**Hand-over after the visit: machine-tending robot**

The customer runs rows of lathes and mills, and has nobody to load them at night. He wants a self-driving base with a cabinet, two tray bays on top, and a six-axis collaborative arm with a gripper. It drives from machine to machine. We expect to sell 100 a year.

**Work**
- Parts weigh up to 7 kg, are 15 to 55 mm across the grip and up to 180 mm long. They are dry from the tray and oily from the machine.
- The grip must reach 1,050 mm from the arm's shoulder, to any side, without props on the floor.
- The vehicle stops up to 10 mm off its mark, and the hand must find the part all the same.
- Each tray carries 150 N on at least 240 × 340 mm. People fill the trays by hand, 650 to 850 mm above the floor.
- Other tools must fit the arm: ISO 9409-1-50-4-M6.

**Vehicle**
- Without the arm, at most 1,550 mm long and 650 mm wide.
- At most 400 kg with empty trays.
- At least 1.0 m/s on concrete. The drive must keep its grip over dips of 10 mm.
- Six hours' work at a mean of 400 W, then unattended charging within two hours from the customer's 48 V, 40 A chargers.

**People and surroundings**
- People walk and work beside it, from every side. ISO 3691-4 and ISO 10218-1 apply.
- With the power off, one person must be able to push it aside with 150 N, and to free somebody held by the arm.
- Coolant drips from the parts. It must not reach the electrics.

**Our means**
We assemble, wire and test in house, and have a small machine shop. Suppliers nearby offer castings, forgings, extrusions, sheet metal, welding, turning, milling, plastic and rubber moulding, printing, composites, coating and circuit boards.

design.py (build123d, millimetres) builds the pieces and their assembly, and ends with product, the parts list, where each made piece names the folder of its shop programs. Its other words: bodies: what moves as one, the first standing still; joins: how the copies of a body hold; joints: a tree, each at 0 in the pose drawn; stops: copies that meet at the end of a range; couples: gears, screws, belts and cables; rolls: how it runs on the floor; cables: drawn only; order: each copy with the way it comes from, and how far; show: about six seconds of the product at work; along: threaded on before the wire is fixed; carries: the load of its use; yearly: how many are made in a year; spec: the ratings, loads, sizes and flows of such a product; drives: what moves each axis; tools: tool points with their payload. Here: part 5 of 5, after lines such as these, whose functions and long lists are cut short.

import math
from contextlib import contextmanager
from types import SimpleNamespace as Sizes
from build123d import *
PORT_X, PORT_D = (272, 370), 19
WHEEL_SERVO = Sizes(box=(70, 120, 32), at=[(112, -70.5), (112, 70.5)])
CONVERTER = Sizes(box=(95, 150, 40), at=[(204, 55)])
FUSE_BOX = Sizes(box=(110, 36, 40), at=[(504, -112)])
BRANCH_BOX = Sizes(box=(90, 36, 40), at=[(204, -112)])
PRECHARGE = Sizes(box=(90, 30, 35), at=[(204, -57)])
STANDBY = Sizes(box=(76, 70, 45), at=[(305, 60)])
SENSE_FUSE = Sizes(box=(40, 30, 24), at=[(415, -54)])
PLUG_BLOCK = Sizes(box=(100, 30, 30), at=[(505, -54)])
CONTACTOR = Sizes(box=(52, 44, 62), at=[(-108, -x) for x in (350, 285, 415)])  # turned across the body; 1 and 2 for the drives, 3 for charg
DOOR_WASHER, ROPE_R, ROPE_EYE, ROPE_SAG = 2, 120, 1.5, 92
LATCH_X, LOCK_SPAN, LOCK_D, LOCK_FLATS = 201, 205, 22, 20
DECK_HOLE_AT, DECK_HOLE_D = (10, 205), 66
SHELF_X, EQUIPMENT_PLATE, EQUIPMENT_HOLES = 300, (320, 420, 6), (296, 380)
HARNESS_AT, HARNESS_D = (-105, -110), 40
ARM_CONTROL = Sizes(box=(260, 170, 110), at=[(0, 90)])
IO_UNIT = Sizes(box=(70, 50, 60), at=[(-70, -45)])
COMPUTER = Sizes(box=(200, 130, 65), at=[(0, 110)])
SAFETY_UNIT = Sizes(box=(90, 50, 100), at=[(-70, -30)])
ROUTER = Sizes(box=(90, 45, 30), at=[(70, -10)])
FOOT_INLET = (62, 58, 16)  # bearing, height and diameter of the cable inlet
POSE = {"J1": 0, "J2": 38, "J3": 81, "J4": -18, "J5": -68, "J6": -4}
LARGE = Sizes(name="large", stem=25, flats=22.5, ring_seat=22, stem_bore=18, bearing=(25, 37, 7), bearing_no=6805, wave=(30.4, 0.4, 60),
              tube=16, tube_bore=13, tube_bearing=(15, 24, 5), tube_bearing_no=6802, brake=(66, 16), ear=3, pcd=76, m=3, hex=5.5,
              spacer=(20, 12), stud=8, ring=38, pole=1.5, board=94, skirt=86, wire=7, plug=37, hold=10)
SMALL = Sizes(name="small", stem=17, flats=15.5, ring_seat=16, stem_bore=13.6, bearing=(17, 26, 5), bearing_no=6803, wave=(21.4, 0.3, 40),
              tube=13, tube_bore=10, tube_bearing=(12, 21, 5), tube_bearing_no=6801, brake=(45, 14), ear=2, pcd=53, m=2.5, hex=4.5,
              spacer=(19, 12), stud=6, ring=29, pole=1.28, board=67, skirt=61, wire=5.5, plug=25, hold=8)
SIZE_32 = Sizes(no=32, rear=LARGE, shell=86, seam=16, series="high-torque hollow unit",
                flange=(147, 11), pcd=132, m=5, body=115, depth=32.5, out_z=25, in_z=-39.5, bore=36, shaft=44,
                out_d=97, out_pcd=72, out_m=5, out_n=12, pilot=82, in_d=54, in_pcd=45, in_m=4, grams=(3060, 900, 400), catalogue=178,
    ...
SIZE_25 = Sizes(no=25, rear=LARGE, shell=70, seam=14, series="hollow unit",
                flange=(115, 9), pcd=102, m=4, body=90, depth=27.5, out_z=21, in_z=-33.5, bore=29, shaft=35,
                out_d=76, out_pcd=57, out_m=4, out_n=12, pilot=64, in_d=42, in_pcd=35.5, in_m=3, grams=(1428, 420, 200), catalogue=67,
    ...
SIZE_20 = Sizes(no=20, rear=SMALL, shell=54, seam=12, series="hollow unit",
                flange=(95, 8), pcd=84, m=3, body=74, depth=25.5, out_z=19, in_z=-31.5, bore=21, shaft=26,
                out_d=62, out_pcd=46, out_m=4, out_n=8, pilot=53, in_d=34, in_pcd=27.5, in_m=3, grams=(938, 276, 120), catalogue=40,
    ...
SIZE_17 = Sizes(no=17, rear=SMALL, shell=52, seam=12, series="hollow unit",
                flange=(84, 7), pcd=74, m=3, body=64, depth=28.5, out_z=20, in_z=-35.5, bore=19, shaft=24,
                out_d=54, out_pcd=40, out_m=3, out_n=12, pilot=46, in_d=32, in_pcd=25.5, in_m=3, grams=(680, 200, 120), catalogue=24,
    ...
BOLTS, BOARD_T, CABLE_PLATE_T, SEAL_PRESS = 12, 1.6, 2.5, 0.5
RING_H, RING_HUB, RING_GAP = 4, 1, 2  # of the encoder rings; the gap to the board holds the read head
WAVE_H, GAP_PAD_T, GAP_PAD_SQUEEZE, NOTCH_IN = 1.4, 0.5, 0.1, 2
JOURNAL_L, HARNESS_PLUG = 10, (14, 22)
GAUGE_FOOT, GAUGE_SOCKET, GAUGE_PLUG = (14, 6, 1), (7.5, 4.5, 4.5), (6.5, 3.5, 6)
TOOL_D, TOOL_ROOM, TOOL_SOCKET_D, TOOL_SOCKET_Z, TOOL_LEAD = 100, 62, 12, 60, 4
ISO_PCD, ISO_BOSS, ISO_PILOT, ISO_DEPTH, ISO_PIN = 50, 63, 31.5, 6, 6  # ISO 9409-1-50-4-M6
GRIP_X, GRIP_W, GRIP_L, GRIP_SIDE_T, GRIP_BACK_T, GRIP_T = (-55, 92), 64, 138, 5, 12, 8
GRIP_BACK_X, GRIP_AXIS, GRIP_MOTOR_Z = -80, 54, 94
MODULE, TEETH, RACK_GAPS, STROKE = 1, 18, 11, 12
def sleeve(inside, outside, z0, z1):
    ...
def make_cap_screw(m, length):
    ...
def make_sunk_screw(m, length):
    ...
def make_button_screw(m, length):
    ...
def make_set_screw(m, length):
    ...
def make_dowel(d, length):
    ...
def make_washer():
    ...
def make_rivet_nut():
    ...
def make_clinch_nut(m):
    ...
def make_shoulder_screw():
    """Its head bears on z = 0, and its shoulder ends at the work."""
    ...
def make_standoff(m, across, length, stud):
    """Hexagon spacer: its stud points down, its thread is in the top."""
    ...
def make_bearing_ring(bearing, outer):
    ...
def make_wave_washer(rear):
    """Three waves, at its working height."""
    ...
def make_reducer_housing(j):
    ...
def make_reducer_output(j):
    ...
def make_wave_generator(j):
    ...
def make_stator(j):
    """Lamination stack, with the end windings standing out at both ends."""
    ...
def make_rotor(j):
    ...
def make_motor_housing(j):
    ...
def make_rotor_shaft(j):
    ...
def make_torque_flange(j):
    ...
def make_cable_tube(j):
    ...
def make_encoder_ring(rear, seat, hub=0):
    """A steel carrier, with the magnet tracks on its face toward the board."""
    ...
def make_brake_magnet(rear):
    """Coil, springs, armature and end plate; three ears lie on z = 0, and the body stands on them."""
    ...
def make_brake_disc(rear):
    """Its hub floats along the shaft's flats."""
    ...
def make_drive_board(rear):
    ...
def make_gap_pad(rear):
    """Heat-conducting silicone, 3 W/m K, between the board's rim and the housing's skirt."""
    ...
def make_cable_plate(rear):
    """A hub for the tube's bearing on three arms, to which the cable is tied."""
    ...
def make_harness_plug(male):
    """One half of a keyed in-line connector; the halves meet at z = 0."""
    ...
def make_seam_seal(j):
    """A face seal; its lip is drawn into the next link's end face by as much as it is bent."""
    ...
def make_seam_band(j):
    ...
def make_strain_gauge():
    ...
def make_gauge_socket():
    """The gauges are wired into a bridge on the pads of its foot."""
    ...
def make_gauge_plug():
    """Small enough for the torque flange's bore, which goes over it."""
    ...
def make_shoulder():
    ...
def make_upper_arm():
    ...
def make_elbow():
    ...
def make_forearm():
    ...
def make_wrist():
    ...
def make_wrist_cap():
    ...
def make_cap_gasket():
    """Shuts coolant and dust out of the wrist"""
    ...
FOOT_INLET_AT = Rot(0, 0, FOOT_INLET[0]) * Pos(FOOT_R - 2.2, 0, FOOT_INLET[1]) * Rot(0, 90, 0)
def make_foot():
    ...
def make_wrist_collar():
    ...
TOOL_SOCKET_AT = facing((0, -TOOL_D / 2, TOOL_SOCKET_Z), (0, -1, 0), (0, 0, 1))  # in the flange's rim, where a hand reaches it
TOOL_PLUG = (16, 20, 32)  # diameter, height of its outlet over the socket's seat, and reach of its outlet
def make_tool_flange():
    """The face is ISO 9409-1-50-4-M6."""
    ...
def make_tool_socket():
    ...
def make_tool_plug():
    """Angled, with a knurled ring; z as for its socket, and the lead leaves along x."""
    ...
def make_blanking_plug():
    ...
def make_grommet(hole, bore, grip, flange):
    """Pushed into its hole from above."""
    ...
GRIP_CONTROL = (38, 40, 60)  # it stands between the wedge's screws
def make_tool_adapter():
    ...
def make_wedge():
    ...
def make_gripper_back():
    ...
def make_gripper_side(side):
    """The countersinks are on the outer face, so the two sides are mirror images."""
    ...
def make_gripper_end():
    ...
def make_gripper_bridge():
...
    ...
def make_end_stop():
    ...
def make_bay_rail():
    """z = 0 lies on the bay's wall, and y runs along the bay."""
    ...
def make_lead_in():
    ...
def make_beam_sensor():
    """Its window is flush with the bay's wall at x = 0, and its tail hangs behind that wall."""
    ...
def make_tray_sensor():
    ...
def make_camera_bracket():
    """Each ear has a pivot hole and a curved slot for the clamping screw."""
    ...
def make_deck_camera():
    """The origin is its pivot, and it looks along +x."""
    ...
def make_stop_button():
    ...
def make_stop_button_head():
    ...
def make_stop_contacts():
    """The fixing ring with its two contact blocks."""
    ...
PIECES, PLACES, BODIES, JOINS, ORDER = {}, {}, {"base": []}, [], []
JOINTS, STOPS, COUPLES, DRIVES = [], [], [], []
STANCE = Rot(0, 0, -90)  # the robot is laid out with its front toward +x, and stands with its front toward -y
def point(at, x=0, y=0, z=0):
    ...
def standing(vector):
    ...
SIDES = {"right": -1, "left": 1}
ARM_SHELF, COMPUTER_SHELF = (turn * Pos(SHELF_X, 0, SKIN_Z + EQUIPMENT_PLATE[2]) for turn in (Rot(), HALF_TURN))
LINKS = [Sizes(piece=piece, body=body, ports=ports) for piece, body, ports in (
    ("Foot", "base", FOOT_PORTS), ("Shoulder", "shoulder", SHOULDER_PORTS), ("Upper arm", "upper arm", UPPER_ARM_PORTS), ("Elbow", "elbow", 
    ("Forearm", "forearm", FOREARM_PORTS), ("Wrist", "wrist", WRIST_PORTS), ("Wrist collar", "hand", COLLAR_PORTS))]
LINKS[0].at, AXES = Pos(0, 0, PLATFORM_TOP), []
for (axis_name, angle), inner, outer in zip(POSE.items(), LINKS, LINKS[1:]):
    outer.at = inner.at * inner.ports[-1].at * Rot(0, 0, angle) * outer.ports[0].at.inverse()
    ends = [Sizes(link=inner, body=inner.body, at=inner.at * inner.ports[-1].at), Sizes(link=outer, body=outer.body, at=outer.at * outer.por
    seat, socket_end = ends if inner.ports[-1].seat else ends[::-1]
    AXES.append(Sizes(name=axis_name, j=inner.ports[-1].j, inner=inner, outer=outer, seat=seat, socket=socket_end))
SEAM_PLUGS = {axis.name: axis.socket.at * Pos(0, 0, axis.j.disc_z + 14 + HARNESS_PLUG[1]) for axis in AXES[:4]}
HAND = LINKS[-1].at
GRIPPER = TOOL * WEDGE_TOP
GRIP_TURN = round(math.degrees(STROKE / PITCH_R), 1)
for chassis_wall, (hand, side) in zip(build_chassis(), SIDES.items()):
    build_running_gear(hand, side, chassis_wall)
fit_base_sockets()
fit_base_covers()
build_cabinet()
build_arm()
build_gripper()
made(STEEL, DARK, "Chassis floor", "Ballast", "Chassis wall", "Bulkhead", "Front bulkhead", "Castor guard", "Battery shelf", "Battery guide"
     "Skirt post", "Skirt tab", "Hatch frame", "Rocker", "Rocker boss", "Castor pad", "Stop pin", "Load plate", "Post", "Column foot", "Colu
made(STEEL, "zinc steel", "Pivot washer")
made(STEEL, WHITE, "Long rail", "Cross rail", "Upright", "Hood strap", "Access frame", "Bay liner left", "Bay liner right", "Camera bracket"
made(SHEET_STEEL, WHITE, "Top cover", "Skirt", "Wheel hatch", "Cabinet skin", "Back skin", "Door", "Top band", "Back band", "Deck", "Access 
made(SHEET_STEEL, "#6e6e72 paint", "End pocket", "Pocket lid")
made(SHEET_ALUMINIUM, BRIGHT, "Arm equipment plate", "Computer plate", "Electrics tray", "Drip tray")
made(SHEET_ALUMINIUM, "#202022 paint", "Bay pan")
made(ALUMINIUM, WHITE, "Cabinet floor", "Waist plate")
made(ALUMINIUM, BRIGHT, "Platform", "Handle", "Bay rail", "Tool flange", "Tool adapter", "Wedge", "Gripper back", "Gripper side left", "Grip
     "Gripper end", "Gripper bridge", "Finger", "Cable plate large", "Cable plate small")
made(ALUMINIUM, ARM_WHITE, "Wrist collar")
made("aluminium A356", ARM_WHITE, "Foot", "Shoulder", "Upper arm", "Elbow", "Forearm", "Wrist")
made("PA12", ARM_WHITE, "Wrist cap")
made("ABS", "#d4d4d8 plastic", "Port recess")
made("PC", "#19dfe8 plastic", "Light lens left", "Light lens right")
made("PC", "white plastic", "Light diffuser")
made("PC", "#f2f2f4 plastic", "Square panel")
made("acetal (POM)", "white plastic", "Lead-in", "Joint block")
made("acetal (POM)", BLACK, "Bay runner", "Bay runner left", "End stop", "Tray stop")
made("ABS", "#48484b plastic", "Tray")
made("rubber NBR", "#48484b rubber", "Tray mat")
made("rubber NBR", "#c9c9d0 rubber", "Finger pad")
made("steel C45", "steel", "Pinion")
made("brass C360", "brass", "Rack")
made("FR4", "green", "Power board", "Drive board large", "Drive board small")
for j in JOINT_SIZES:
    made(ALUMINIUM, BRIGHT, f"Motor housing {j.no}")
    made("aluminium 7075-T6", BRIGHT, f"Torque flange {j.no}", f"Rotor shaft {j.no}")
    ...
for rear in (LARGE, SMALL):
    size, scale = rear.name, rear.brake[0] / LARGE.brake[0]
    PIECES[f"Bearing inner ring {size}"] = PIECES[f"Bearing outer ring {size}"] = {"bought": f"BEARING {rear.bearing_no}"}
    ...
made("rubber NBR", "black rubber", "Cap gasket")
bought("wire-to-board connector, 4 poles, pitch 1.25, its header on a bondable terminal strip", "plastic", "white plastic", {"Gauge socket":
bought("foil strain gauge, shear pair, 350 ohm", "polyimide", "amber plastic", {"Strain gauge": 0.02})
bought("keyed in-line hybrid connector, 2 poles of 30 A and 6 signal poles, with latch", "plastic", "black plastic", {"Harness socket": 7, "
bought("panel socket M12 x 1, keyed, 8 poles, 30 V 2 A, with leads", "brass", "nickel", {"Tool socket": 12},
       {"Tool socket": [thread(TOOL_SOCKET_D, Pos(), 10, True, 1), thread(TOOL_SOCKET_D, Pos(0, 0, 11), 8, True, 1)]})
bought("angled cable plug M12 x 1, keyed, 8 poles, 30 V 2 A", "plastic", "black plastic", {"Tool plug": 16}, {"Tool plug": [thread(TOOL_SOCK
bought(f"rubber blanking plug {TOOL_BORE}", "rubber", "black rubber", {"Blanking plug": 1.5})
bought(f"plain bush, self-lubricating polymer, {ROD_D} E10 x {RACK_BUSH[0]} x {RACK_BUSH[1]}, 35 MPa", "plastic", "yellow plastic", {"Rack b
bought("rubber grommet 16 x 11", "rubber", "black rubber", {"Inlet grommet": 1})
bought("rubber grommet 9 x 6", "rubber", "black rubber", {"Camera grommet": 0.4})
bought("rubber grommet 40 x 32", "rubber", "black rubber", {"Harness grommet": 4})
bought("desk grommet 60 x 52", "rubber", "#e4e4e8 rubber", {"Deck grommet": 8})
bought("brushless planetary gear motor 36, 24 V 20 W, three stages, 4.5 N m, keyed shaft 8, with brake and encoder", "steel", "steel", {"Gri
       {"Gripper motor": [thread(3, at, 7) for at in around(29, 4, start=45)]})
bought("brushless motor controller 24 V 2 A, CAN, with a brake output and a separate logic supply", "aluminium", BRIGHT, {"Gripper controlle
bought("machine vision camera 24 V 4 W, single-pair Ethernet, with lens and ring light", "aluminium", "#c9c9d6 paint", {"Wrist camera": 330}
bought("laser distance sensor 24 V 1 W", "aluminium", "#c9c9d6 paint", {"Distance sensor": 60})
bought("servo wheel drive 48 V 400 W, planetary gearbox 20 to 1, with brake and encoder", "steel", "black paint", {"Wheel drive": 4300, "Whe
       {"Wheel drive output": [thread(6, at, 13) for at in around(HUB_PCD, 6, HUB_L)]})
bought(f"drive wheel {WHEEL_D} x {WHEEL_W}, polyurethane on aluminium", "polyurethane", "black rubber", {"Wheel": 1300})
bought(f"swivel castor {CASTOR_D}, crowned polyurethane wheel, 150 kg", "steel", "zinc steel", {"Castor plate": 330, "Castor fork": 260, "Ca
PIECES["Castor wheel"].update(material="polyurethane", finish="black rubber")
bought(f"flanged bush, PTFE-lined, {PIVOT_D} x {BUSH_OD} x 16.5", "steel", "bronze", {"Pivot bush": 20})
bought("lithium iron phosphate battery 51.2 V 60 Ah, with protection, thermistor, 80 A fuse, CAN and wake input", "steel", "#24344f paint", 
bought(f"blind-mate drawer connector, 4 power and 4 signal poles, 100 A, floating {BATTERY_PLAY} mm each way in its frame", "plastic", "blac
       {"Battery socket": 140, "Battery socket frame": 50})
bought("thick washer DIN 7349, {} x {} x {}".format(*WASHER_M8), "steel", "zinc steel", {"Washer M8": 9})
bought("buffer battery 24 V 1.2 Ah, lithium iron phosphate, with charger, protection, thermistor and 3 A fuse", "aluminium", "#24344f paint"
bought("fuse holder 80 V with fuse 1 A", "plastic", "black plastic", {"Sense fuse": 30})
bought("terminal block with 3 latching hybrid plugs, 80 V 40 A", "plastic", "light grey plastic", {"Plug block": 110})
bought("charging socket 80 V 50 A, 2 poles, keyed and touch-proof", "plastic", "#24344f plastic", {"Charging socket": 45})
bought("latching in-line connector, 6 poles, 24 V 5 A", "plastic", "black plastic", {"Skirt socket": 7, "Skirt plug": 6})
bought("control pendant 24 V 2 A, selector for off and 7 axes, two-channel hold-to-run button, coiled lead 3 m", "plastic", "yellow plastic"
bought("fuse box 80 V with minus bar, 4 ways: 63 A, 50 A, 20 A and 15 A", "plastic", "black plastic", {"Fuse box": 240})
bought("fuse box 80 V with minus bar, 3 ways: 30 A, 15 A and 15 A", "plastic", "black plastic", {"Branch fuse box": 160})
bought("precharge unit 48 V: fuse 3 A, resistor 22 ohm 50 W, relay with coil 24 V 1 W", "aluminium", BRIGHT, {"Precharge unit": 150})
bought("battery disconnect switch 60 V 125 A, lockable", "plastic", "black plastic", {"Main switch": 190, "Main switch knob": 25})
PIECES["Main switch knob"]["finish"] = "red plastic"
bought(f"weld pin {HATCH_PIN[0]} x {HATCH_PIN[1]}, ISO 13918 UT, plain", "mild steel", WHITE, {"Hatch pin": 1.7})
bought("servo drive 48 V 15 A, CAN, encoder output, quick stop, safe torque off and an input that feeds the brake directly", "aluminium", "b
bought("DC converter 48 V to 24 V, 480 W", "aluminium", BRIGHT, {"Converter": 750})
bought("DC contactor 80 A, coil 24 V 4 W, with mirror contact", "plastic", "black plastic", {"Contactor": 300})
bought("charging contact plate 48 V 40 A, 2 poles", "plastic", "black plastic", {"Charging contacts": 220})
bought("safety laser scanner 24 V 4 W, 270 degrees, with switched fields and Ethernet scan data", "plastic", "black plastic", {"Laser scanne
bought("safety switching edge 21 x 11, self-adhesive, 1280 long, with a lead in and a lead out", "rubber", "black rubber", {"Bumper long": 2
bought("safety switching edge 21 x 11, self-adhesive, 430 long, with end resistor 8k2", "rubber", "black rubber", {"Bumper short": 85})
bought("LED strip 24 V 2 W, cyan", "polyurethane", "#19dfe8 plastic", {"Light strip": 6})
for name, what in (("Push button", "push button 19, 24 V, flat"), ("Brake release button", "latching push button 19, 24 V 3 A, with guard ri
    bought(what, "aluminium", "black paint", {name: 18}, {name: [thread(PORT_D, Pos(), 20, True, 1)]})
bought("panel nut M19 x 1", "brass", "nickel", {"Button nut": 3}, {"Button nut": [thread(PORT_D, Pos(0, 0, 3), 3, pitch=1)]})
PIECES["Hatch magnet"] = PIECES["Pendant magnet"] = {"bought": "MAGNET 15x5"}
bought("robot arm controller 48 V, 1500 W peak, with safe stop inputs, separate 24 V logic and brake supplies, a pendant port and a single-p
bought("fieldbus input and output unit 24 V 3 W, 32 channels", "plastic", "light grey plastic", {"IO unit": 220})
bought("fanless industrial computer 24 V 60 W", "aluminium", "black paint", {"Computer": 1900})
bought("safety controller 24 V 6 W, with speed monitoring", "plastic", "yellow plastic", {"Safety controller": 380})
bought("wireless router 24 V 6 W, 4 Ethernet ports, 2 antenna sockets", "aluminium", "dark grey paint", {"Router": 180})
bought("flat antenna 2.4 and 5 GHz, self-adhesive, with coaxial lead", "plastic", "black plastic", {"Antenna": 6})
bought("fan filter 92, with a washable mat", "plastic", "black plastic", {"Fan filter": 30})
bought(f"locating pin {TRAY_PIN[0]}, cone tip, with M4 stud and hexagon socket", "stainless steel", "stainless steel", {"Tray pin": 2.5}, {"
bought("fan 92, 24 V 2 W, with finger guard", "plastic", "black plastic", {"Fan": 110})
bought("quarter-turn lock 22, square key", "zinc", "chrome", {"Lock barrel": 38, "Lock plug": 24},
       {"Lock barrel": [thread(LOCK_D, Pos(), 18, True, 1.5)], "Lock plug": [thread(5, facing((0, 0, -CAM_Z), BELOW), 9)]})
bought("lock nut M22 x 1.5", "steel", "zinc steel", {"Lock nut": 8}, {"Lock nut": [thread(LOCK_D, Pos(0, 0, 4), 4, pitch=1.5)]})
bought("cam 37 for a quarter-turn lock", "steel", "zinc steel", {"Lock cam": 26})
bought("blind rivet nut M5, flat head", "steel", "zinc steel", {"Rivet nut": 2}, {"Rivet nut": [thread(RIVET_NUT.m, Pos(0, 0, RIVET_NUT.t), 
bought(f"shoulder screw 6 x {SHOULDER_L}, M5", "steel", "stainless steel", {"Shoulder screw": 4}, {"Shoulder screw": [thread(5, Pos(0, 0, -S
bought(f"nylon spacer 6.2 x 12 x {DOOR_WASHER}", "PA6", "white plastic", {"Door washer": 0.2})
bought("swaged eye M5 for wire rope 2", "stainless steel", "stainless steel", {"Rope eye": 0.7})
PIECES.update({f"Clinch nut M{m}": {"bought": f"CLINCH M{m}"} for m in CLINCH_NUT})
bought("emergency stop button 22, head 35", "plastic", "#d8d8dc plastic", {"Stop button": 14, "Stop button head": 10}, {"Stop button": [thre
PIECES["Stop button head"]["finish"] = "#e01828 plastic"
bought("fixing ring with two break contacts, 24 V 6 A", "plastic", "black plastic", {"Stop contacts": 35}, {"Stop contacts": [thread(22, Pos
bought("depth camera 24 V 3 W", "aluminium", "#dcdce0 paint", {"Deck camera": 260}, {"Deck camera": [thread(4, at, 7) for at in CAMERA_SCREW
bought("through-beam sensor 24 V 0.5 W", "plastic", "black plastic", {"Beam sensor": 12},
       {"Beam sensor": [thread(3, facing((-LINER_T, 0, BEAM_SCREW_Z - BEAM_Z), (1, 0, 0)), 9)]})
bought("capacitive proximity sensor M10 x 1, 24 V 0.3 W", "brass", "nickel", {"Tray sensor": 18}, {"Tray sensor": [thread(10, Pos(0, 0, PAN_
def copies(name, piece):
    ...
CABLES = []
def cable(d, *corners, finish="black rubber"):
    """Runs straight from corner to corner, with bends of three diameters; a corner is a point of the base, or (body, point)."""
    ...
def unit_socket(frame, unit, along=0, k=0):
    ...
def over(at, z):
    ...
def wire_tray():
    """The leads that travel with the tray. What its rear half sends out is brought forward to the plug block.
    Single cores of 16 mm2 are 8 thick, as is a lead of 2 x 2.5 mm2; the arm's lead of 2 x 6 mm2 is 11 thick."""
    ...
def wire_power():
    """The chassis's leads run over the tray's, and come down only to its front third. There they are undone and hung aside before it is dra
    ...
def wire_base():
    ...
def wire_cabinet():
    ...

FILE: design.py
def wire_arm():
    """The harness is loose PTFE wires in a sleeve: the drive rail (2.5 mm2 up to J3, and 1.5 beyond the fuse on its board, as far as J6), the logic
    and brake rails (0.5 mm2), CAN, and the camera's Ethernet pair. Only the two 24 V rails, their ground and the data go on to the tool.
    At a board it ends in ring lugs and a small signal plug, which pass the joint's tube one after the other; the camera's pair goes by on a plug of its own."""
    def terminals(axis, behind=3, along=0, out=0):
        return axis.seat.body, point(axis.seat.at, along, -axis.j.rear.plug - out, axis.j.board_z - BOARD_T - behind)

    def through_the_tube(axis, d=None):
        j, rear, bend = axis.j, axis.j.rear, 3.2 * (d or axis.j.cable)
        high, fixed = rear.spacer[1] + bend - 2, lambda y, behind: (axis.seat.body, point(axis.seat.at, 0, y, j.board_z - BOARD_T - behind))
        return [terminals(axis, 0), fixed(-max(rear.plug, 2 * bend), high), fixed(0, high), fixed(0, high - 2 * bend), (axis.socket.body, point(axis.socket.at, z=j.disc_z))]

    inside = lambda k, *points: [(LINKS[k].body, point(LINKS[k].at, *at)) for at in points]
    plugged = lambda axis: [(axis.socket.body, point(SEAM_PLUGS[axis.name], z=HARNESS_PLUG[1]))]
    j1, j2, j3, j4, j5, j6 = AXES
    start, inlet = unit_socket(ARM_SHELF, ARM_CONTROL, 100), LINKS[0].at * FOOT_INLET_AT
    level = point(inlet)[2]
    cable(SIZE_32.cable, start, over(start, 530), over(DECK_HOLE_AT, 530), over(DECK_HOLE_AT, level), point(inlet, z=40), (0, 0, level),
          *through_the_tube(j1)[::-1], finish="grey rubber")
    # Beyond each plug lies a service loop, so that a link can be drawn off far enough for a hand to reach the plug.
    cable(SIZE_32.cable, terminals(j1, 4, 8), *inside(1, (37, -88, 50), (-25, -92, 52), (-50, -96, 28), (-50, 0, 28), (-56, 8, -30), (-34, 37, -45)), terminals(j2, 4, -8))
    cable(SIZE_32.cable, *through_the_tube(j2), *inside(2, (200, 0), (215, 60, 40), (185, 130, -40), (200, 200, 25), (186, 320), (205, 410)), terminals(j3, 4, 8))
    cable(SIZE_25.cable, *through_the_tube(j3), *inside(3, (-18, 0), (-25, 15, 38), (15, 45, 40), (25, 45, 0)), terminals(j4, 0, 6))
    cable(SIZE_20.cable, *through_the_tube(j4), *inside(4, (0, -82), (-20, -66, 25), (-28, -45, -10), (-14, -15, -30)), terminals(j5, 3, -6))
    cable(SIZE_17.cable, *through_the_tube(j5)[:-1], *inside(5, (-68, 0), (-38, 0), (-38, -36.5)), terminals(j6, 4.5, 6))
    socket_at = HAND * TOOL_SOCKET_AT
    cable(TOOL_LEAD, *through_the_tube(j6, TOOL_LEAD), ("hand", point(HAND, z=TOOL_SOCKET_Z)), ("hand", point(socket_at, z=-10)))
    on_gripper = lambda *points: [("hand", point(GRIPPER, *at)) for at in points]
    half, outlet = GRIP_CONTROL[0] / 2, lambda reach, y: ("hand", point(socket_at, TOOL_PLUG[2] + reach, y, TOOL_PLUG[1]))
    cable(4, outlet(0, -1.5), outlet(22, -1.5), *on_gripper((2, -45, 32), (2, -GRIP_CONTROL[1] / 2, 32)))
    cable(3, outlet(0, 2.5), outlet(18, 2.5), *on_gripper((-27, -48, 30), (-27, -8, 34), (-36, 0, 66), (GRIP_X[0], 0, 66)))  # the camera's pair
    cable(3, *on_gripper((half, 0, 40), (GRIP_AXIS - 17, 0, 40)))
    cable(3, *on_gripper((-half, 0, 48), (GRIP_X[0], 0, 48)))
    cable(3, *on_gripper((half, 14, 50), (34, 25, 50), (74, 24, 62), (80, 3, 72), (88, 0, 84), (GRIP_X[1] - 1, 0, 108)))
    for axis in AXES:
        j, rear = axis.j, axis.j.rear
        fixed = lambda *at: (axis.seat.body, point(axis.seat.at, *at))
        moving = lambda *at: (axis.socket.body, point(axis.socket.at, *at))
        notch, bore, pad = min(j.lead_r, rear.skirt / 2 - j.leads / 2) if j.lead_r < rear.skirt / 2 else j.lead_r, rear.tube_bore / 2 - 1, rear.ring / 2 + 4
        edge = rear.board / 2 - NOTCH_IN - rear.wire
        # Behind the board's notch the motor's three leads fan out to their terminals
        cable(j.leads, fixed(-j.lead_r, 0, j.stack_z - j.stack - j.winding), fixed(-j.lead_r, 0, j.wall_z[1] - 4), fixed(-notch, 0, j.board_z + 2),
              fixed(-edge - j.leads / 2, 0, j.board_z - BOARD_T - 14 * (notch > rear.skirt / 2)), finish="red rubber")
        cable(1.5, fixed(0, -rear.brake[0] / 2 + 2, j.wall_z[1] - rear.brake[1]), fixed(0, -rear.brake[0] / 2 + 2, j.board_z), finish="blue rubber")
        gauge, foot, top = j.spoke[0] + j.spoke[1] / 2, GAUGE_FOOT[0] / 2 - 1.5, j.disc_z + GAUGE_FOOT[2] + GAUGE_PLUG[2]
        cable(1, moving(0, gauge, j.disc_z + 0.3), moving(0, gauge - 2, j.disc_z + 8), moving(foot, j.gauge_r, j.disc_z + 8), moving(foot, j.gauge_r, j.disc_z + GAUGE_FOOT[2]),
              finish="white rubber")
        cable(1, moving(0, j.gauge_r, top), moving(0, j.gauge_r, top + 4), moving(0, bore, top + 4),
              moving(0, bore, j.disc_z - 5), fixed(0, bore, j.plate_z + 5), fixed(0, bore, j.plate_z - 7), fixed(0.5 * pad, 0.87 * pad, j.plate_z - 7),
              fixed(0.5 * pad, 0.87 * pad, j.board_z - BOARD_T), finish="white rubber")


wire_tray()
wire_power()
wire_base()
wire_cabinet()
wire_arm()


if __name__ == "__main__":
    assembly = Compound(children=[
        *copies("Chassis floor", make_chassis_floor()),  # Chassis floor
        *copies("Ballast", make_ballast()),  # Ballast
        *copies("Bulkhead", make_bulkhead()),  # Bulkhead
        *copies("Front bulkhead", make_front_bulkhead()),  # Front bulkhead
        *copies("Castor guard", make_castor_guard()),  # Castor guard
        *copies("Battery shelf", make_battery_shelf()),  # Battery shelf
        *copies("Chassis wall", make_chassis_wall()),  # Chassis wall
        *copies("Pivot shaft", make_pivot_shaft()),  # Pivot shaft
        *copies("Battery guide", make_battery_guide()),  # Battery guide
        *copies("Chassis block", make_chassis_block()),  # Chassis block
        *copies("Skirt post", make_skirt_post()),  # Skirt post
        *copies("Skirt tab", make_skirt_tab()),  # Skirt tab
        *copies("Hatch frame", make_hatch_frame()),  # Hatch frame
        *copies("Hatch magnet", make_magnet()),  # Hatch magnet
        *copies("Rocker", make_rocker()),  # Rocker
        *copies("Rocker boss", make_rocker_boss()),  # Rocker boss
        *copies("Castor pad", make_castor_pad()),  # Castor pad
        *copies("Stop pin", make_stop_pin()),  # Stop pin
        *copies("Pivot bush", make_pivot_bush()),  # Pivot bush
        *copies("Pivot washer", make_pivot_washer()),  # Pivot washer
        *copies("Wheel drive", make_wheel_drive()),  # Wheel drive
        *copies("Wheel drive output", make_wheel_drive_output()),  # Wheel drive output
        *copies("Wheel", make_wheel()),  # Wheel
        *copies("Castor plate", make_castor_plate()),  # Castor plate
        *copies("Castor fork", make_castor_fork()),  # Castor fork
        *copies("Castor wheel", make_castor_wheel()),  # Castor wheel
        *copies("Charging contacts", make_charging_contacts()),  # Charging contacts
        *copies("Battery socket", make_battery_socket()),  # Battery socket
        *copies("Battery socket frame", make_battery_socket_frame()),  # Battery socket frame
        *copies("Shoulder screw", make_shoulder_screw()),  # Shoulder screw
        *copies("Load plate", make_load_plate()),  # Load plate
        *copies("Post", make_post()),  # Post
        *copies("Top cover", make_top_cover()),  # Top cover
        *copies("Plinth", make_plinth()),  # Plinth
        *copies("Port recess", make_port_recess()),  # Port recess
        *copies("Brake release button", make_port_button(30, 6)),  # Brake release button
        *copies("Push button", make_port_button(23, 2)),  # Push button
        *copies("Button nut", make_hexagon_nut(PORT_D, 22, 3)),  # Button nut
        *copies("Laser scanner", make_scanner()),  # Laser scanner
        *copies("Electrics tray", make_electrics_tray()),  # Electrics tray
        *copies("Wheel servo", make_unit(WHEEL_SERVO)),  # Wheel servo
        *copies("Converter", make_unit(CONVERTER)),  # Converter
        *copies("Fuse box", make_unit(FUSE_BOX)),  # Fuse box
        *copies("Branch fuse box", make_unit(BRANCH_BOX)),  # Branch fuse box
        *copies("Precharge unit", make_unit(PRECHARGE)),  # Precharge unit
        *copies("Standby battery", make_unit(STANDBY)),  # Standby battery
        *copies("Sense fuse", make_unit(SENSE_FUSE)),  # Sense fuse
        *copies("Plug block", make_unit(PLUG_BLOCK)),  # Plug block
        *copies("Contactor", make_unit(CONTACTOR)),  # Contactor
        *copies("Power board", make_power_board()),  # Power board
        *copies("Battery", make_battery()),  # Battery
        *copies("Washer M8", make_washer()),  # Washer M8
        *copies("Skirt", make_skirt()),  # Skirt
        *copies("Bumper long", make_bumper(True)),  # Bumper long
        *copies("Bumper short", make_bumper(False)),  # Bumper short
        *copies("Light diffuser", make_light_diffuser()),  # Light diffuser
        *copies("Light lens right", make_light_lens(-1)),  # Light lens right
        *copies("Light strip", make_light_strip()),  # Light strip
        *copies("Skirt socket", make_skirt_plug(True)),  # Skirt socket
        *copies("Skirt plug", make_skirt_plug(False)),  # Skirt plug
        *copies("Light lens left", make_light_lens(1)),  # Light lens left
        *copies("Joint block", make_joint_block()),  # Joint block
        *copies("Wheel hatch", make_wheel_hatch()),  # Wheel hatch
        *copies("Hatch pin", make_hatch_pin()),  # Hatch pin
        *copies("Cabinet floor", make_cabinet_floor()),  # Cabinet floor
        *copies("Column foot", make_column_foot()),  # Column foot
        *copies("Column", make_column()),  # Column
        *copies("Column head", make_column_head()),  # Column head
        *copies("Arm equipment plate", make_arm_equipment_plate()),  # Arm equipment plate
        *copies("Arm controller", make_unit(ARM_CONTROL)),  # Arm controller
        *copies("IO unit", make_unit(IO_UNIT)),  # IO unit
        *copies("Fan", make_fan()),  # Fan
        *copies("Fan filter", make_fan_filter()),  # Fan filter
        *copies("Harness grommet", make_grommet(HARNESS_D, 32, EQUIPMENT_PLATE[2] + 1, 48)),  # Harness grommet
        *copies("Main switch", make_main_switch()),  # Main switch
        *copies("Main switch knob", make_main_switch_knob()),  # Main switch knob
        *copies("Charging socket", make_charging_socket()),  # Charging socket
        *copies("Release pendant", make_release_pendant()),  # Release pendant
        *copies("Pendant magnet", make_magnet()),  # Pendant magnet
        *copies("Computer plate", make_computer_plate()),  # Computer plate
        *copies("Computer", make_unit(COMPUTER)),  # Computer
        *copies("Safety controller", make_unit(SAFETY_UNIT)),  # Safety controller
        *copies("Router", make_unit(ROUTER)),  # Router
        *copies("Long rail", make_long_rail()),  # Long rail
        *copies("Cross rail", make_cross_rail()),  # Cross rail
        *copies("Upright", make_upright()),  # Upright
        *copies("Cabinet skin", make_cabinet_skin()),  # Cabinet skin
        *copies("Back skin", make_back_skin()),  # Back skin
        *copies("End pocket", make_end_pocket()),  # End pocket
        *copies("Pocket lid", make_pocket_lid()),  # Pocket lid
        *copies("Square panel", make_square_panel()),  # Square panel
        *copies("Antenna", make_antenna()),  # Antenna
        *copies("Waist plate", make_waist_plate()),  # Waist plate
        *copies("Rivet nut", make_rivet_nut()),  # Rivet nut
        *copies("Door washer", sleeve(6.2, 12, 0, DOOR_WASHER)),  # Door washer
        *copies("Rope eye", sleeve(5.3, 10, 0, ROPE_EYE)),  # Rope eye
        *copies("Door", make_door()),  # Door
        *copies("Clinch nut M4", make_clinch_nut(4)),  # Clinch nut M4
        *copies("Clinch nut M5", make_clinch_nut(5)),  # Clinch nut M5
        *copies("Handle", make_handle()),  # Handle
        *copies("Lock barrel", make_lock_barrel()),  # Lock barrel
        *copies("Lock plug", make_lock_plug()),  # Lock plug
        *copies("Lock nut", make_hexagon_nut(LOCK_D, 27, 4)),  # Lock nut
        *copies("Lock cam", make_lock_cam()),  # Lock cam
        *copies("Platform", make_platform()),  # Platform
        *copies("Drip tray", make_drip_tray()),  # Drip tray
        *copies("Top band", make_top_band()),  # Top band
        *copies("Back band", make_back_band()),  # Back band
        *copies("Hood strap", make_hood_strap()),  # Hood strap
        *copies("Access frame", make_access_frame()),  # Access frame
        *copies("Deck", make_deck()),  # Deck
        *copies("Clinch nut M3", make_clinch_nut(3)),  # Clinch nut M3
        *copies("Bay liner right", make_bay_liner(1)),  # Bay liner right
        *copies("Bay liner left", make_bay_liner(-1)),  # Bay liner left
        *copies("Stop button", make_stop_button()),  # Stop button
        *copies("Stop button head", make_stop_button_head()),  # Stop button head
        *copies("Stop contacts", make_stop_contacts()),  # Stop contacts
        *copies("Deck grommet", make_grommet(DECK_HOLE_D - 6, 52, 8, DECK_HOLE_D)),  # Deck grommet
        *copies("Access plate", make_access_plate()),  # Access plate
        *copies("Camera bracket", make_camera_bracket()),  # Camera bracket
        *copies("Camera grommet", make_grommet(9, 6, 6, 13)),  # Camera grommet
        *copies("Deck camera", make_deck_camera()),  # Deck camera
        *copies("Beam sensor", make_beam_sensor()),  # Beam sensor
        *copies("Bay pan", make_bay_pan()),  # Bay pan
        *copies("Tray pin", make_tray_pin()),  # Tray pin
        *copies("Tray stop", make_tray_stop()),  # Tray stop
        *copies("Tray sensor", make_tray_sensor()),  # Tray sensor
        *copies("Bay runner", make_bay_runner(1)),  # Bay runner
        *copies("Bay runner left", make_bay_runner(-1)),  # Bay runner left
        *copies("End stop", make_end_stop()),  # End stop
        *copies("Bay rail", make_bay_rail()),  # Bay rail
        *copies("Lead-in", make_lead_in()),  # Lead-in
        *copies("Tray", make_tray()),  # Tray
        *copies("Tray mat", make_tray_mat()),  # Tray mat
        *copies("Foot", make_foot()),  # Foot
        *copies("Inlet grommet", make_grommet(FOOT_INLET[2], 11, 7, 21)),  # Inlet grommet
        *copies("Shoulder", make_shoulder()),  # Shoulder
        *copies("Motor housing 32", make_motor_housing(SIZE_32)),  # Motor housing 32
        *copies("Stator 32", make_stator(SIZE_32)),  # Stator 32
        *copies("Wave washer large", make_wave_washer(LARGE)),  # Wave washer large
        *copies("Reducer 32", make_reducer_housing(SIZE_32)),  # Reducer 32
        *copies("Reducer output 32", make_reducer_output(SIZE_32)),  # Reducer output 32
        *copies("Wave generator 32", make_wave_generator(SIZE_32)),  # Wave generator 32
        *copies("Rotor shaft 32", make_rotor_shaft(SIZE_32)),  # Rotor shaft 32
        *copies("Rotor 32", make_rotor(SIZE_32)),  # Rotor 32
        *copies("Bearing inner ring large", make_bearing_ring(LARGE.bearing, False)),  # Bearing inner ring large
        *copies("Bearing outer ring large", make_bearing_ring(LARGE.bearing, True)),  # Bearing outer ring large
        *copies("Brake large", make_brake_magnet(LARGE)),  # Brake large
        *copies("Brake disc large", make_brake_disc(LARGE)),  # Brake disc large
        *copies("Motor encoder ring large", make_encoder_ring(LARGE, LARGE.ring_seat)),  # Motor encoder ring large
        *copies("Gap pad large", make_gap_pad(LARGE)),  # Gap pad large
        *copies("Drive board large", make_drive_board(LARGE)),  # Drive board large
        *copies("Cable tube 32", make_cable_tube(SIZE_32)),  # Cable tube 32
        *copies("Output encoder ring large", make_encoder_ring(LARGE, LARGE.tube_bearing[0], RING_HUB)),  # Output encoder ring large
        *copies("Cable plate large", make_cable_plate(LARGE)),  # Cable plate large
        *copies("Tube bearing inner ring large", make_bearing_ring(LARGE.tube_bearing, False)),  # Tube bearing inner ring large
        *copies("Tube bearing outer ring large", make_bearing_ring(LARGE.tube_bearing, True)),  # Tube bearing outer ring large
        *copies("Seam seal 32", make_seam_seal(SIZE_32)),  # Seam seal 32
        *copies("Torque flange 32", make_torque_flange(SIZE_32)),  # Torque flange 32
        *copies("Strain gauge", make_strain_gauge()),  # Strain gauge
        *copies("Gauge socket", make_gauge_socket()),  # Gauge socket
        *copies("Gauge plug", make_gauge_plug()),  # Gauge plug
        *copies("Harness socket", make_harness_plug(False)),  # Harness socket
        *copies("Harness plug", make_harness_plug(True)),  # Harness plug
        *copies("Seam band 32", make_seam_band(SIZE_32)),  # Seam band 32
        *copies("Upper arm", make_upper_arm()),  # Upper arm
        *copies("Motor housing 25", make_motor_housing(SIZE_25)),  # Motor housing 25
        *copies("Stator 25", make_stator(SIZE_25)),  # Stator 25
        *copies("Reducer 25", make_reducer_housing(SIZE_25)),  # Reducer 25
        *copies("Reducer output 25", make_reducer_output(SIZE_25)),  # Reducer output 25
        *copies("Wave generator 25", make_wave_generator(SIZE_25)),  # Wave generator 25
        *copies("Rotor shaft 25", make_rotor_shaft(SIZE_25)),  # Rotor shaft 25
        *copies("Rotor 25", make_rotor(SIZE_25)),  # Rotor 25
        *copies("Brake medium", make_brake_magnet(LARGE)),  # Brake medium
        *copies("Brake disc medium", make_brake_disc(LARGE)),  # Brake disc medium
        *copies("Cable tube 25", make_cable_tube(SIZE_25)),  # Cable tube 25
        *copies("Seam seal 25", make_seam_seal(SIZE_25)),  # Seam seal 25
        *copies("Torque flange 25", make_torque_flange(SIZE_25)),  # Torque flange 25
        *copies("Elbow", make_elbow()),  # Elbow
        *copies("Seam band 25", make_seam_band(SIZE_25)),  # Seam band 25
        *copies("Motor housing 20", make_motor_housing(SIZE_20)),  # Motor housing 20
        *copies("Stator 20", make_stator(SIZE_20)),  # Stator 20
        *copies("Wave washer small", make_wave_washer(SMALL)),  # Wave washer small
        *copies("Reducer 20", make_reducer_housing(SIZE_20)),  # Reducer 20
        *copies("Reducer output 20", make_reducer_output(SIZE_20)),  # Reducer output 20
        *copies("Wave generator 20", make_wave_generator(SIZE_20)),  # Wave generator 20
        *copies("Rotor shaft 20", make_rotor_shaft(SIZE_20)),  # Rotor shaft 20
        *copies("Rotor 20", make_rotor(SIZE_20)),  # Rotor 20
        *copies("Bearing inner ring small", make_bearing_ring(SMALL.bearing, False)),  # Bearing inner ring small
        *copies("Bearing outer ring small", make_bearing_ring(SMALL.bearing, True)),  # Bearing outer ring small
        *copies("Brake small", make_brake_magnet(SMALL)),  # Brake small
        *copies("Brake disc small", make_brake_disc(SMALL)),  # Brake disc small
        *copies("Motor encoder ring small", make_encoder_ring(SMALL, SMALL.ring_seat)),  # Motor encoder ring small
        *copies("Gap pad small", make_gap_pad(SMALL)),  # Gap pad small
        *copies("Drive board small", make_drive_board(SMALL)),  # Drive board small
        *copies("Cable tube 20", make_cable_tube(SIZE_20)),  # Cable tube 20
        *copies("Output encoder ring small", make_encoder_ring(SMALL, SMALL.tube_bearing[0], RING_HUB)),  # Output encoder ring small
        *copies("Cable plate small", make_cable_plate(SMALL)),  # Cable plate small
        *copies("Tube bearing inner ring small", make_bearing_ring(SMALL.tube_bearing, False)),  # Tube bearing inner ring small
        *copies("Tube bearing outer ring small", make_bearing_ring(SMALL.tube_bearing, True)),  # Tube bearing outer ring small
        *copies("Seam seal 20", make_seam_seal(SIZE_20)),  # Seam seal 20
        *copies("Torque flange 20", make_torque_flange(SIZE_20)),  # Torque flange 20
        *copies("Forearm", make_forearm()),  # Forearm
        *copies("Seam band 20", make_seam_band(SIZE_20)),  # Seam band 20
        *copies("Motor housing 17", make_motor_housing(SIZE_17)),  # Motor housing 17
        *copies("Stator 17", make_stator(SIZE_17)),  # Stator 17
        *copies("Reducer 17", make_reducer_housing(SIZE_17)),  # Reducer 17
        *copies("Reducer output 17", make_reducer_output(SIZE_17)),  # Reducer output 17
        *copies("Wave generator 17", make_wave_generator(SIZE_17)),  # Wave generator 17
        *copies("Rotor shaft 17", make_rotor_shaft(SIZE_17)),  # Rotor shaft 17
        *copies("Rotor 17", make_rotor(SIZE_17)),  # Rotor 17
        *copies("Brake light", make_brake_magnet(SMALL)),  # Brake light
        *copies("Brake disc light", make_brake_disc(SMALL)),  # Brake disc light
        *copies("Cable tube 17", make_cable_tube(SIZE_17)),  # Cable tube 17
        *copies("Seam seal 17", make_seam_seal(SIZE_17)),  # Seam seal 17
        *copies("Torque flange 17", make_torque_flange(SIZE_17)),  # Torque flange 17
        *copies("Wrist", make_wrist()),  # Wrist
        *copies("Seam band 17", make_seam_band(SIZE_17)),  # Seam band 17
        *copies("Wrist collar", make_wrist_collar()),  # Wrist collar
        *copies("Wrist cap", make_wrist_cap()),  # Wrist cap
        *copies("Cap gasket", make_cap_gasket()),  # Cap gasket
        *copies("Tool flange", make_tool_flange()),  # Tool flange
        *copies("Blanking plug", make_blanking_plug()),  # Blanking plug
        *copies("Tool socket", make_tool_socket()),  # Tool socket
        *copies("Tool adapter", make_tool_adapter()),  # Tool adapter
        *copies("Wedge", make_wedge()),  # Wedge
        *copies("Gripper back", make_gripper_back()),  # Gripper back
        *copies("Gripper controller", make_grip_control()),  # Gripper controller
        *copies("Gripper bridge", make_gripper_bridge()),  # Gripper bridge
        *copies("Gripper motor", make_grip_motor()),  # Gripper motor
        *copies("Gripper motor shaft", make_grip_motor_shaft()),  # Gripper motor shaft
        *copies("Pinion", make_pinion()),  # Pinion
        *copies("Gripper end", make_gripper_end()),  # Gripper end
        *copies("Gripper side right", make_gripper_side(-1)),  # Gripper side right
        *copies("Rack", make_rack()),  # Rack
        *copies("Rack bush", make_rack_bush()),  # Rack bush
        *copies("Gripper side left", make_gripper_side(1)),  # Gripper side left
        *copies("Finger", make_finger()),  # Finger
        *copies("Finger pad", make_finger_pad()),  # Finger pad
        *copies("Wrist camera", make_wrist_camera()),  # Wrist camera
        *copies("Distance sensor", make_distance_sensor()),  # Distance sensor
        *copies("Tool plug", make_tool_plug()),  # Tool plug
        *copies("Button screw M3x6", make_button_screw(3, 6)),  # Button screw M3x6
        *copies("Button screw M5x6", make_button_screw(5, 6)),  # Button screw M5x6
        *copies("Button screw M5x10", make_button_screw(5, 10)),  # Button screw M5x10
        *copies("Button screw M6x10 black", make_button_screw(6, 10)),  # Button screw M6x10 black
        *copies("Cap screw M2.5x8", make_cap_screw(2.5, 8)),  # Cap screw M2.5x8
        *copies("Cap screw M3x6", make_cap_screw(3, 6)),  # Cap screw M3x6
        *copies("Cap screw M3x8", make_cap_screw(3, 8)),  # Cap screw M3x8
        *copies("Cap screw M3x12", make_cap_screw(3, 12)),  # Cap screw M3x12
        *copies("Cap screw M3x12 black", make_cap_screw(3, 12)),  # Cap screw M3x12 black
        *copies("Cap screw M3x16 black", make_cap_screw(3, 16)),  # Cap screw M3x16 black
        *copies("Cap screw M3x20 black", make_cap_screw(3, 20)),  # Cap screw M3x20 black
        *copies("Cap screw M3x30 black", make_cap_screw(3, 30)),  # Cap screw M3x30 black
        *copies("Cap screw M4x8", make_cap_screw(4, 8)),  # Cap screw M4x8
        *copies("Cap screw M4x12", make_cap_screw(4, 12)),  # Cap screw M4x12
        *copies("Cap screw M4x12 black", make_cap_screw(4, 12)),  # Cap screw M4x12 black
        *copies("Cap screw M4x14 black", make_cap_screw(4, 14)),  # Cap screw M4x14 black
        *copies("Cap screw M4x20 black", make_cap_screw(4, 20)),  # Cap screw M4x20 black
        *copies("Cap screw M4x30", make_cap_screw(4, 30)),  # Cap screw M4x30
        *copies("Cap screw M4x35 black", make_cap_screw(4, 35)),  # Cap screw M4x35 black
        *copies("Cap screw M4x45", make_cap_screw(4, 45)),  # Cap screw M4x45
        *copies("Cap screw M5x8", make_cap_screw(5, 8)),  # Cap screw M5x8
        *copies("Cap screw M5x10", make_cap_screw(5, 10)),  # Cap screw M5x10
        *copies("Cap screw M5x14", make_cap_screw(5, 14)),  # Cap screw M5x14
        *copies("Cap screw M5x16", make_cap_screw(5, 16)),  # Cap screw M5x16
        *copies("Cap screw M5x16 black", make_cap_screw(5, 16)),  # Cap screw M5x16 black
        *copies("Cap screw M5x20", make_cap_screw(5, 20)),  # Cap screw M5x20
        *copies("Cap screw M5x25 black", make_cap_screw(5, 25)),  # Cap screw M5x25 black
        *copies("Cap screw M6x12", make_cap_screw(6, 12)),  # Cap screw M6x12
        *copies("Cap screw M6x20", make_cap_screw(6, 20)),  # Cap screw M6x20
        *copies("Cap screw M6x22", make_cap_screw(6, 22)),  # Cap screw M6x22
        *copies("Cap screw M8x14", make_cap_screw(8, 14)),  # Cap screw M8x14
        *copies("Cap screw M8x20", make_cap_screw(8, 20)),  # Cap screw M8x20
        *copies("Cap screw M10x20", make_cap_screw(10, 20)),  # Cap screw M10x20
        *copies("Cap screw M10x30", make_cap_screw(10, 30)),  # Cap screw M10x30
        *copies("Cap screw M10x40", make_cap_screw(10, 40)),  # Cap screw M10x40
        *copies("Countersunk screw M2.5x8", make_sunk_screw(2.5, 8)),  # Countersunk screw M2.5x8
        *copies("Countersunk screw M3x10", make_sunk_screw(3, 10)),  # Countersunk screw M3x10
        *copies("Countersunk screw M3x12", make_sunk_screw(3, 12)),  # Countersunk screw M3x12
        *copies("Countersunk screw M3x16 black", make_sunk_screw(3, 16)),  # Countersunk screw M3x16 black
        *copies("Countersunk screw M4x12", make_sunk_screw(4, 12)),  # Countersunk screw M4x12
        *copies("Countersunk screw M4x20", make_sunk_screw(4, 20)),  # Countersunk screw M4x20
        *copies("Countersunk screw M5x16", make_sunk_screw(5, 16)),  # Countersunk screw M5x16
        *copies("Countersunk screw M5x20 black", make_sunk_screw(5, 20)),  # Countersunk screw M5x20 black
        *copies("Countersunk screw M5x50 black", make_sunk_screw(5, 50)),  # Countersunk screw M5x50 black
        *copies("Countersunk screw M6x16", make_sunk_screw(6, 16)),  # Countersunk screw M6x16
        *copies("Dowel 3x10", make_dowel(3, 10)),  # Dowel 3x10
        *copies("Dowel 4x12", make_dowel(4, 12)),  # Dowel 4x12
        *copies("Dowel 6x12", make_dowel(6, 12)),  # Dowel 6x12
        *copies("Dowel 6x20", make_dowel(6, 20)),  # Dowel 6x20
        *copies("Dowel 6x75", make_dowel(6, 75)),  # Dowel 6x75
        *copies("Dowel 8x20", make_dowel(8, 20)),  # Dowel 8x20
        *copies("Set screw M2.5x4", make_set_screw(2.5, 4)),  # Set screw M2.5x4
        *copies("Set screw M3x4", make_set_screw(3, 4)),  # Set screw M3x4
        *copies("Standoff M2.5x12", make_standoff(2.5, 4.5, 12, 6)),  # Standoff M2.5x12
        *copies("Standoff M2.5x19", make_standoff(2.5, 4.5, 19, 6)),  # Standoff M2.5x19
        *copies("Standoff M3x10", make_standoff(3, 5.5, 10, 6)),  # Standoff M3x10
        *copies("Standoff M3x12", make_standoff(3, 5.5, 12, 6)),  # Standoff M3x12
        *copies("Standoff M3x20", make_standoff(3, 5.5, 20, 8)),  # Standoff M3x20
        *copies("Standoff M5x50", make_standoff(5, 8, 50, 10)),  # Standoff M5x50
    ])


OVER_THE_TRAY, ON_THE_TRAY, IN_THE_MACHINE = (24, -71, 33, 31, 7, 108), (23, -93, 31, 35, 25, 101), (-64, -96, 5, -15, 12, 53)


def arm_at(angles):
    return dict(zip(POSE, angles))


product = {
    "name": "Mobile manipulator with six-axis arm",
    "yearly": 100,

    "pieces": PIECES,
    "bodies": BODIES,
    "joins": JOINS,
    "joints": JOINTS,
    "stops": STOPS,
    "couples": COUPLES,
    "drives": DRIVES,
    "tools": [{"on": "Gripper back-1", "at": point(STANCE * GRIPPER, GRIP_AXIS, 0, GRIP_Z), "payload_kg": 7}],
    "rolls": {"along": standing((1, 0, 0)), "wheels": [["right wheel", "Wheel-1"], ["left wheel", "Wheel-2"]] + [
        [f"{end} {hand} castor wheel", f"Castor wheel-{2 * i + k + 1}"] for i, hand in enumerate(SIDES) for k, end in enumerate(("front", "rear"))]},
    "carries": [{"on": ["Tray-1"], "newtons": 150}, {"on": ["Tray-2"], "newtons": 150}],
    # Battery, 51.2 V ("48 V"), with an 80 A fuse of its own > drawer connector > lockable main switch behind the front door > fuse box,
    #   all in 16 mm2. The second button on the right side wakes it.
    # Charging, 40 A: plates under the floor > contactor 3 > fuse 50 A, in 16 mm2. The plates are dead while it is open. The power board
    #   closes it only when it measures a charger's voltage on them, through a 1 A fuse beside the contactor, and opens it when the current
    #   ends; its mirror contact bars driving.
    # Charging by hand, 15 A: socket behind the front door > fuse 20 A, in 2.5 mm2. No contactor lies in this way, so it revives a pack that has cut off.
    # 48 V drive rail, 60 A peak: fuse 63 A > contactor 1 > contactor 2 > branch fuses: 15 A for each wheel servo, 30 A for the arm controller.
    #   At a restart contactor 1 closes first, the precharge unit fills the capacitors past contactor 2 with 2.6 A at most, and then that closes.
    #   Each wheel servo feeds its wheel drive's motor, brake and encoder by one cable, through the plug block. The arm controller feeds the six
    #   drive boards in a chain; each has the three-phase bridge of its motor (28 A peak on J1 to J3, 10 A on J4 to J6). J4 to J6 hang on
    #   the 15 A fuse of J3's board, and the rail ends at J6.
    # 24 V, 20 A: fuse 15 A > converter > power board, with blade fuses for the computer (router, deck cameras, one fan), the IO unit (beam and
    #   tray sensors, one fan), the safety controller (scanners, coils), the wheel servos' logic and the standby battery's charger, the light
    #   strips, and the arm's two rails:
    # 24 V logic rail, fuse 2 A, never switched by a stop: arm controller > each board's processor, encoders and strain gauges, and the gripper
    #   controller's logic, camera and distance sensor (1.3 A in all). So the axes are followed through a stop, and J6's turns are counted and
    #   stored at switch-off (its brake holds it, and two turns lie 360 degrees apart).
    # 24 V brake rail, fuse 2 A: two force-guided relays in series, one on each stop channel > arm controller > each board's brake output, and
    #   the gripper's motor and brake. The brakes are opened one after the other and held at half voltage (0.5 A; 1.6 A with the gripper at work).
    #   Each board reads its brake's transistor back, and the safety controller the rail.
    # Tool socket, 30 V and 2 A a pole: logic rail, brake rail, two grounds, CAN and the Ethernet pair.
    # Standby battery, 24 V, fuse 3 A, live with the main switch off, feeds only the two releases:
    #   Wheels: the guarded button on the right side latches, and opens both wheel brakes through the servos' direct inputs; the base is then
    #   pushed with about 132 N. The safety controller sees it, and bars driving.
    #   Arm, fuse 2 A: the pendant behind the front door is carried clear of the load. Its selector wakes the logic rail and names one axis to
    #   the arm controller, and both contacts of its hold-to-run button feed the brake rail. That axis's brake alone opens, with its motor's
    #   windings shorted, so that it creeps at a few degrees a second. The grip stays braked unless it is the axis chosen.
    # Data: CAN joins computer, battery, power board and servos, and a second CAN the arm's boards. Both scanners send their scans by Ethernet
    #   to the router, and the wrist camera its frames by one Ethernet pair through the arm. An antenna lies behind each plastic panel.
    # Protective stop: the safety controller reads both wheels' encoders, and switches the scanners' fields with the speed, down to a docking
    #   field. A broken field stops wheels and arm on their motors, and they stay powered and watched.
    # Emergency stop: stop buttons and bumpers (each skirt's two in one chain, on an input of its own) > safety controller. The motors ramp down,
    #   and 0.6 s later both contactors and both relays drop, so that every brake closes whatever a processor does. It restarts only when the
    #   mirror contacts of all four show that they opened.
    # The base resists tipping with 696 N m sideways and 780 forward, about the rockers' pivot, with the front tray full. The arm's ramps are
    #   limited so that it asks 450 at most, a stop of J2 on its brake alone asks 615, and it is folded for driving.
    "cables": CABLES,
    "order": ORDER,
    "show": [{"move": {"roll": 400}, "seconds": 1},
             {"move": {**arm_at(OVER_THE_TRAY), "grip": GRIP_TURN}, "seconds": 1.1},
             {"move": arm_at(ON_THE_TRAY), "seconds": 0.5},
             {"move": {"grip": -GRIP_TURN}, "seconds": 0.9},
             {"move": arm_at(OVER_THE_TRAY), "seconds": 0.5},
             {"move": arm_at(IN_THE_MACHINE), "seconds": 1.1},
             {"move": {"grip": 0}, "seconds": 0.5},
             {"move": dict.fromkeys(POSE, 0), "seconds": 1.2}],
    "spec": {"grams": 360000, "volts": 48, "watts": 400, "run_hours": 6, "mates": [["Tool flange-1", f"PCD {ISO_PCD}"]],
             "work": [{"drive": "grip", "by": "motor", "out": "jaw 1", "travel": 2 * STROKE, "newtons": 173, "rated": 4500}]},
}
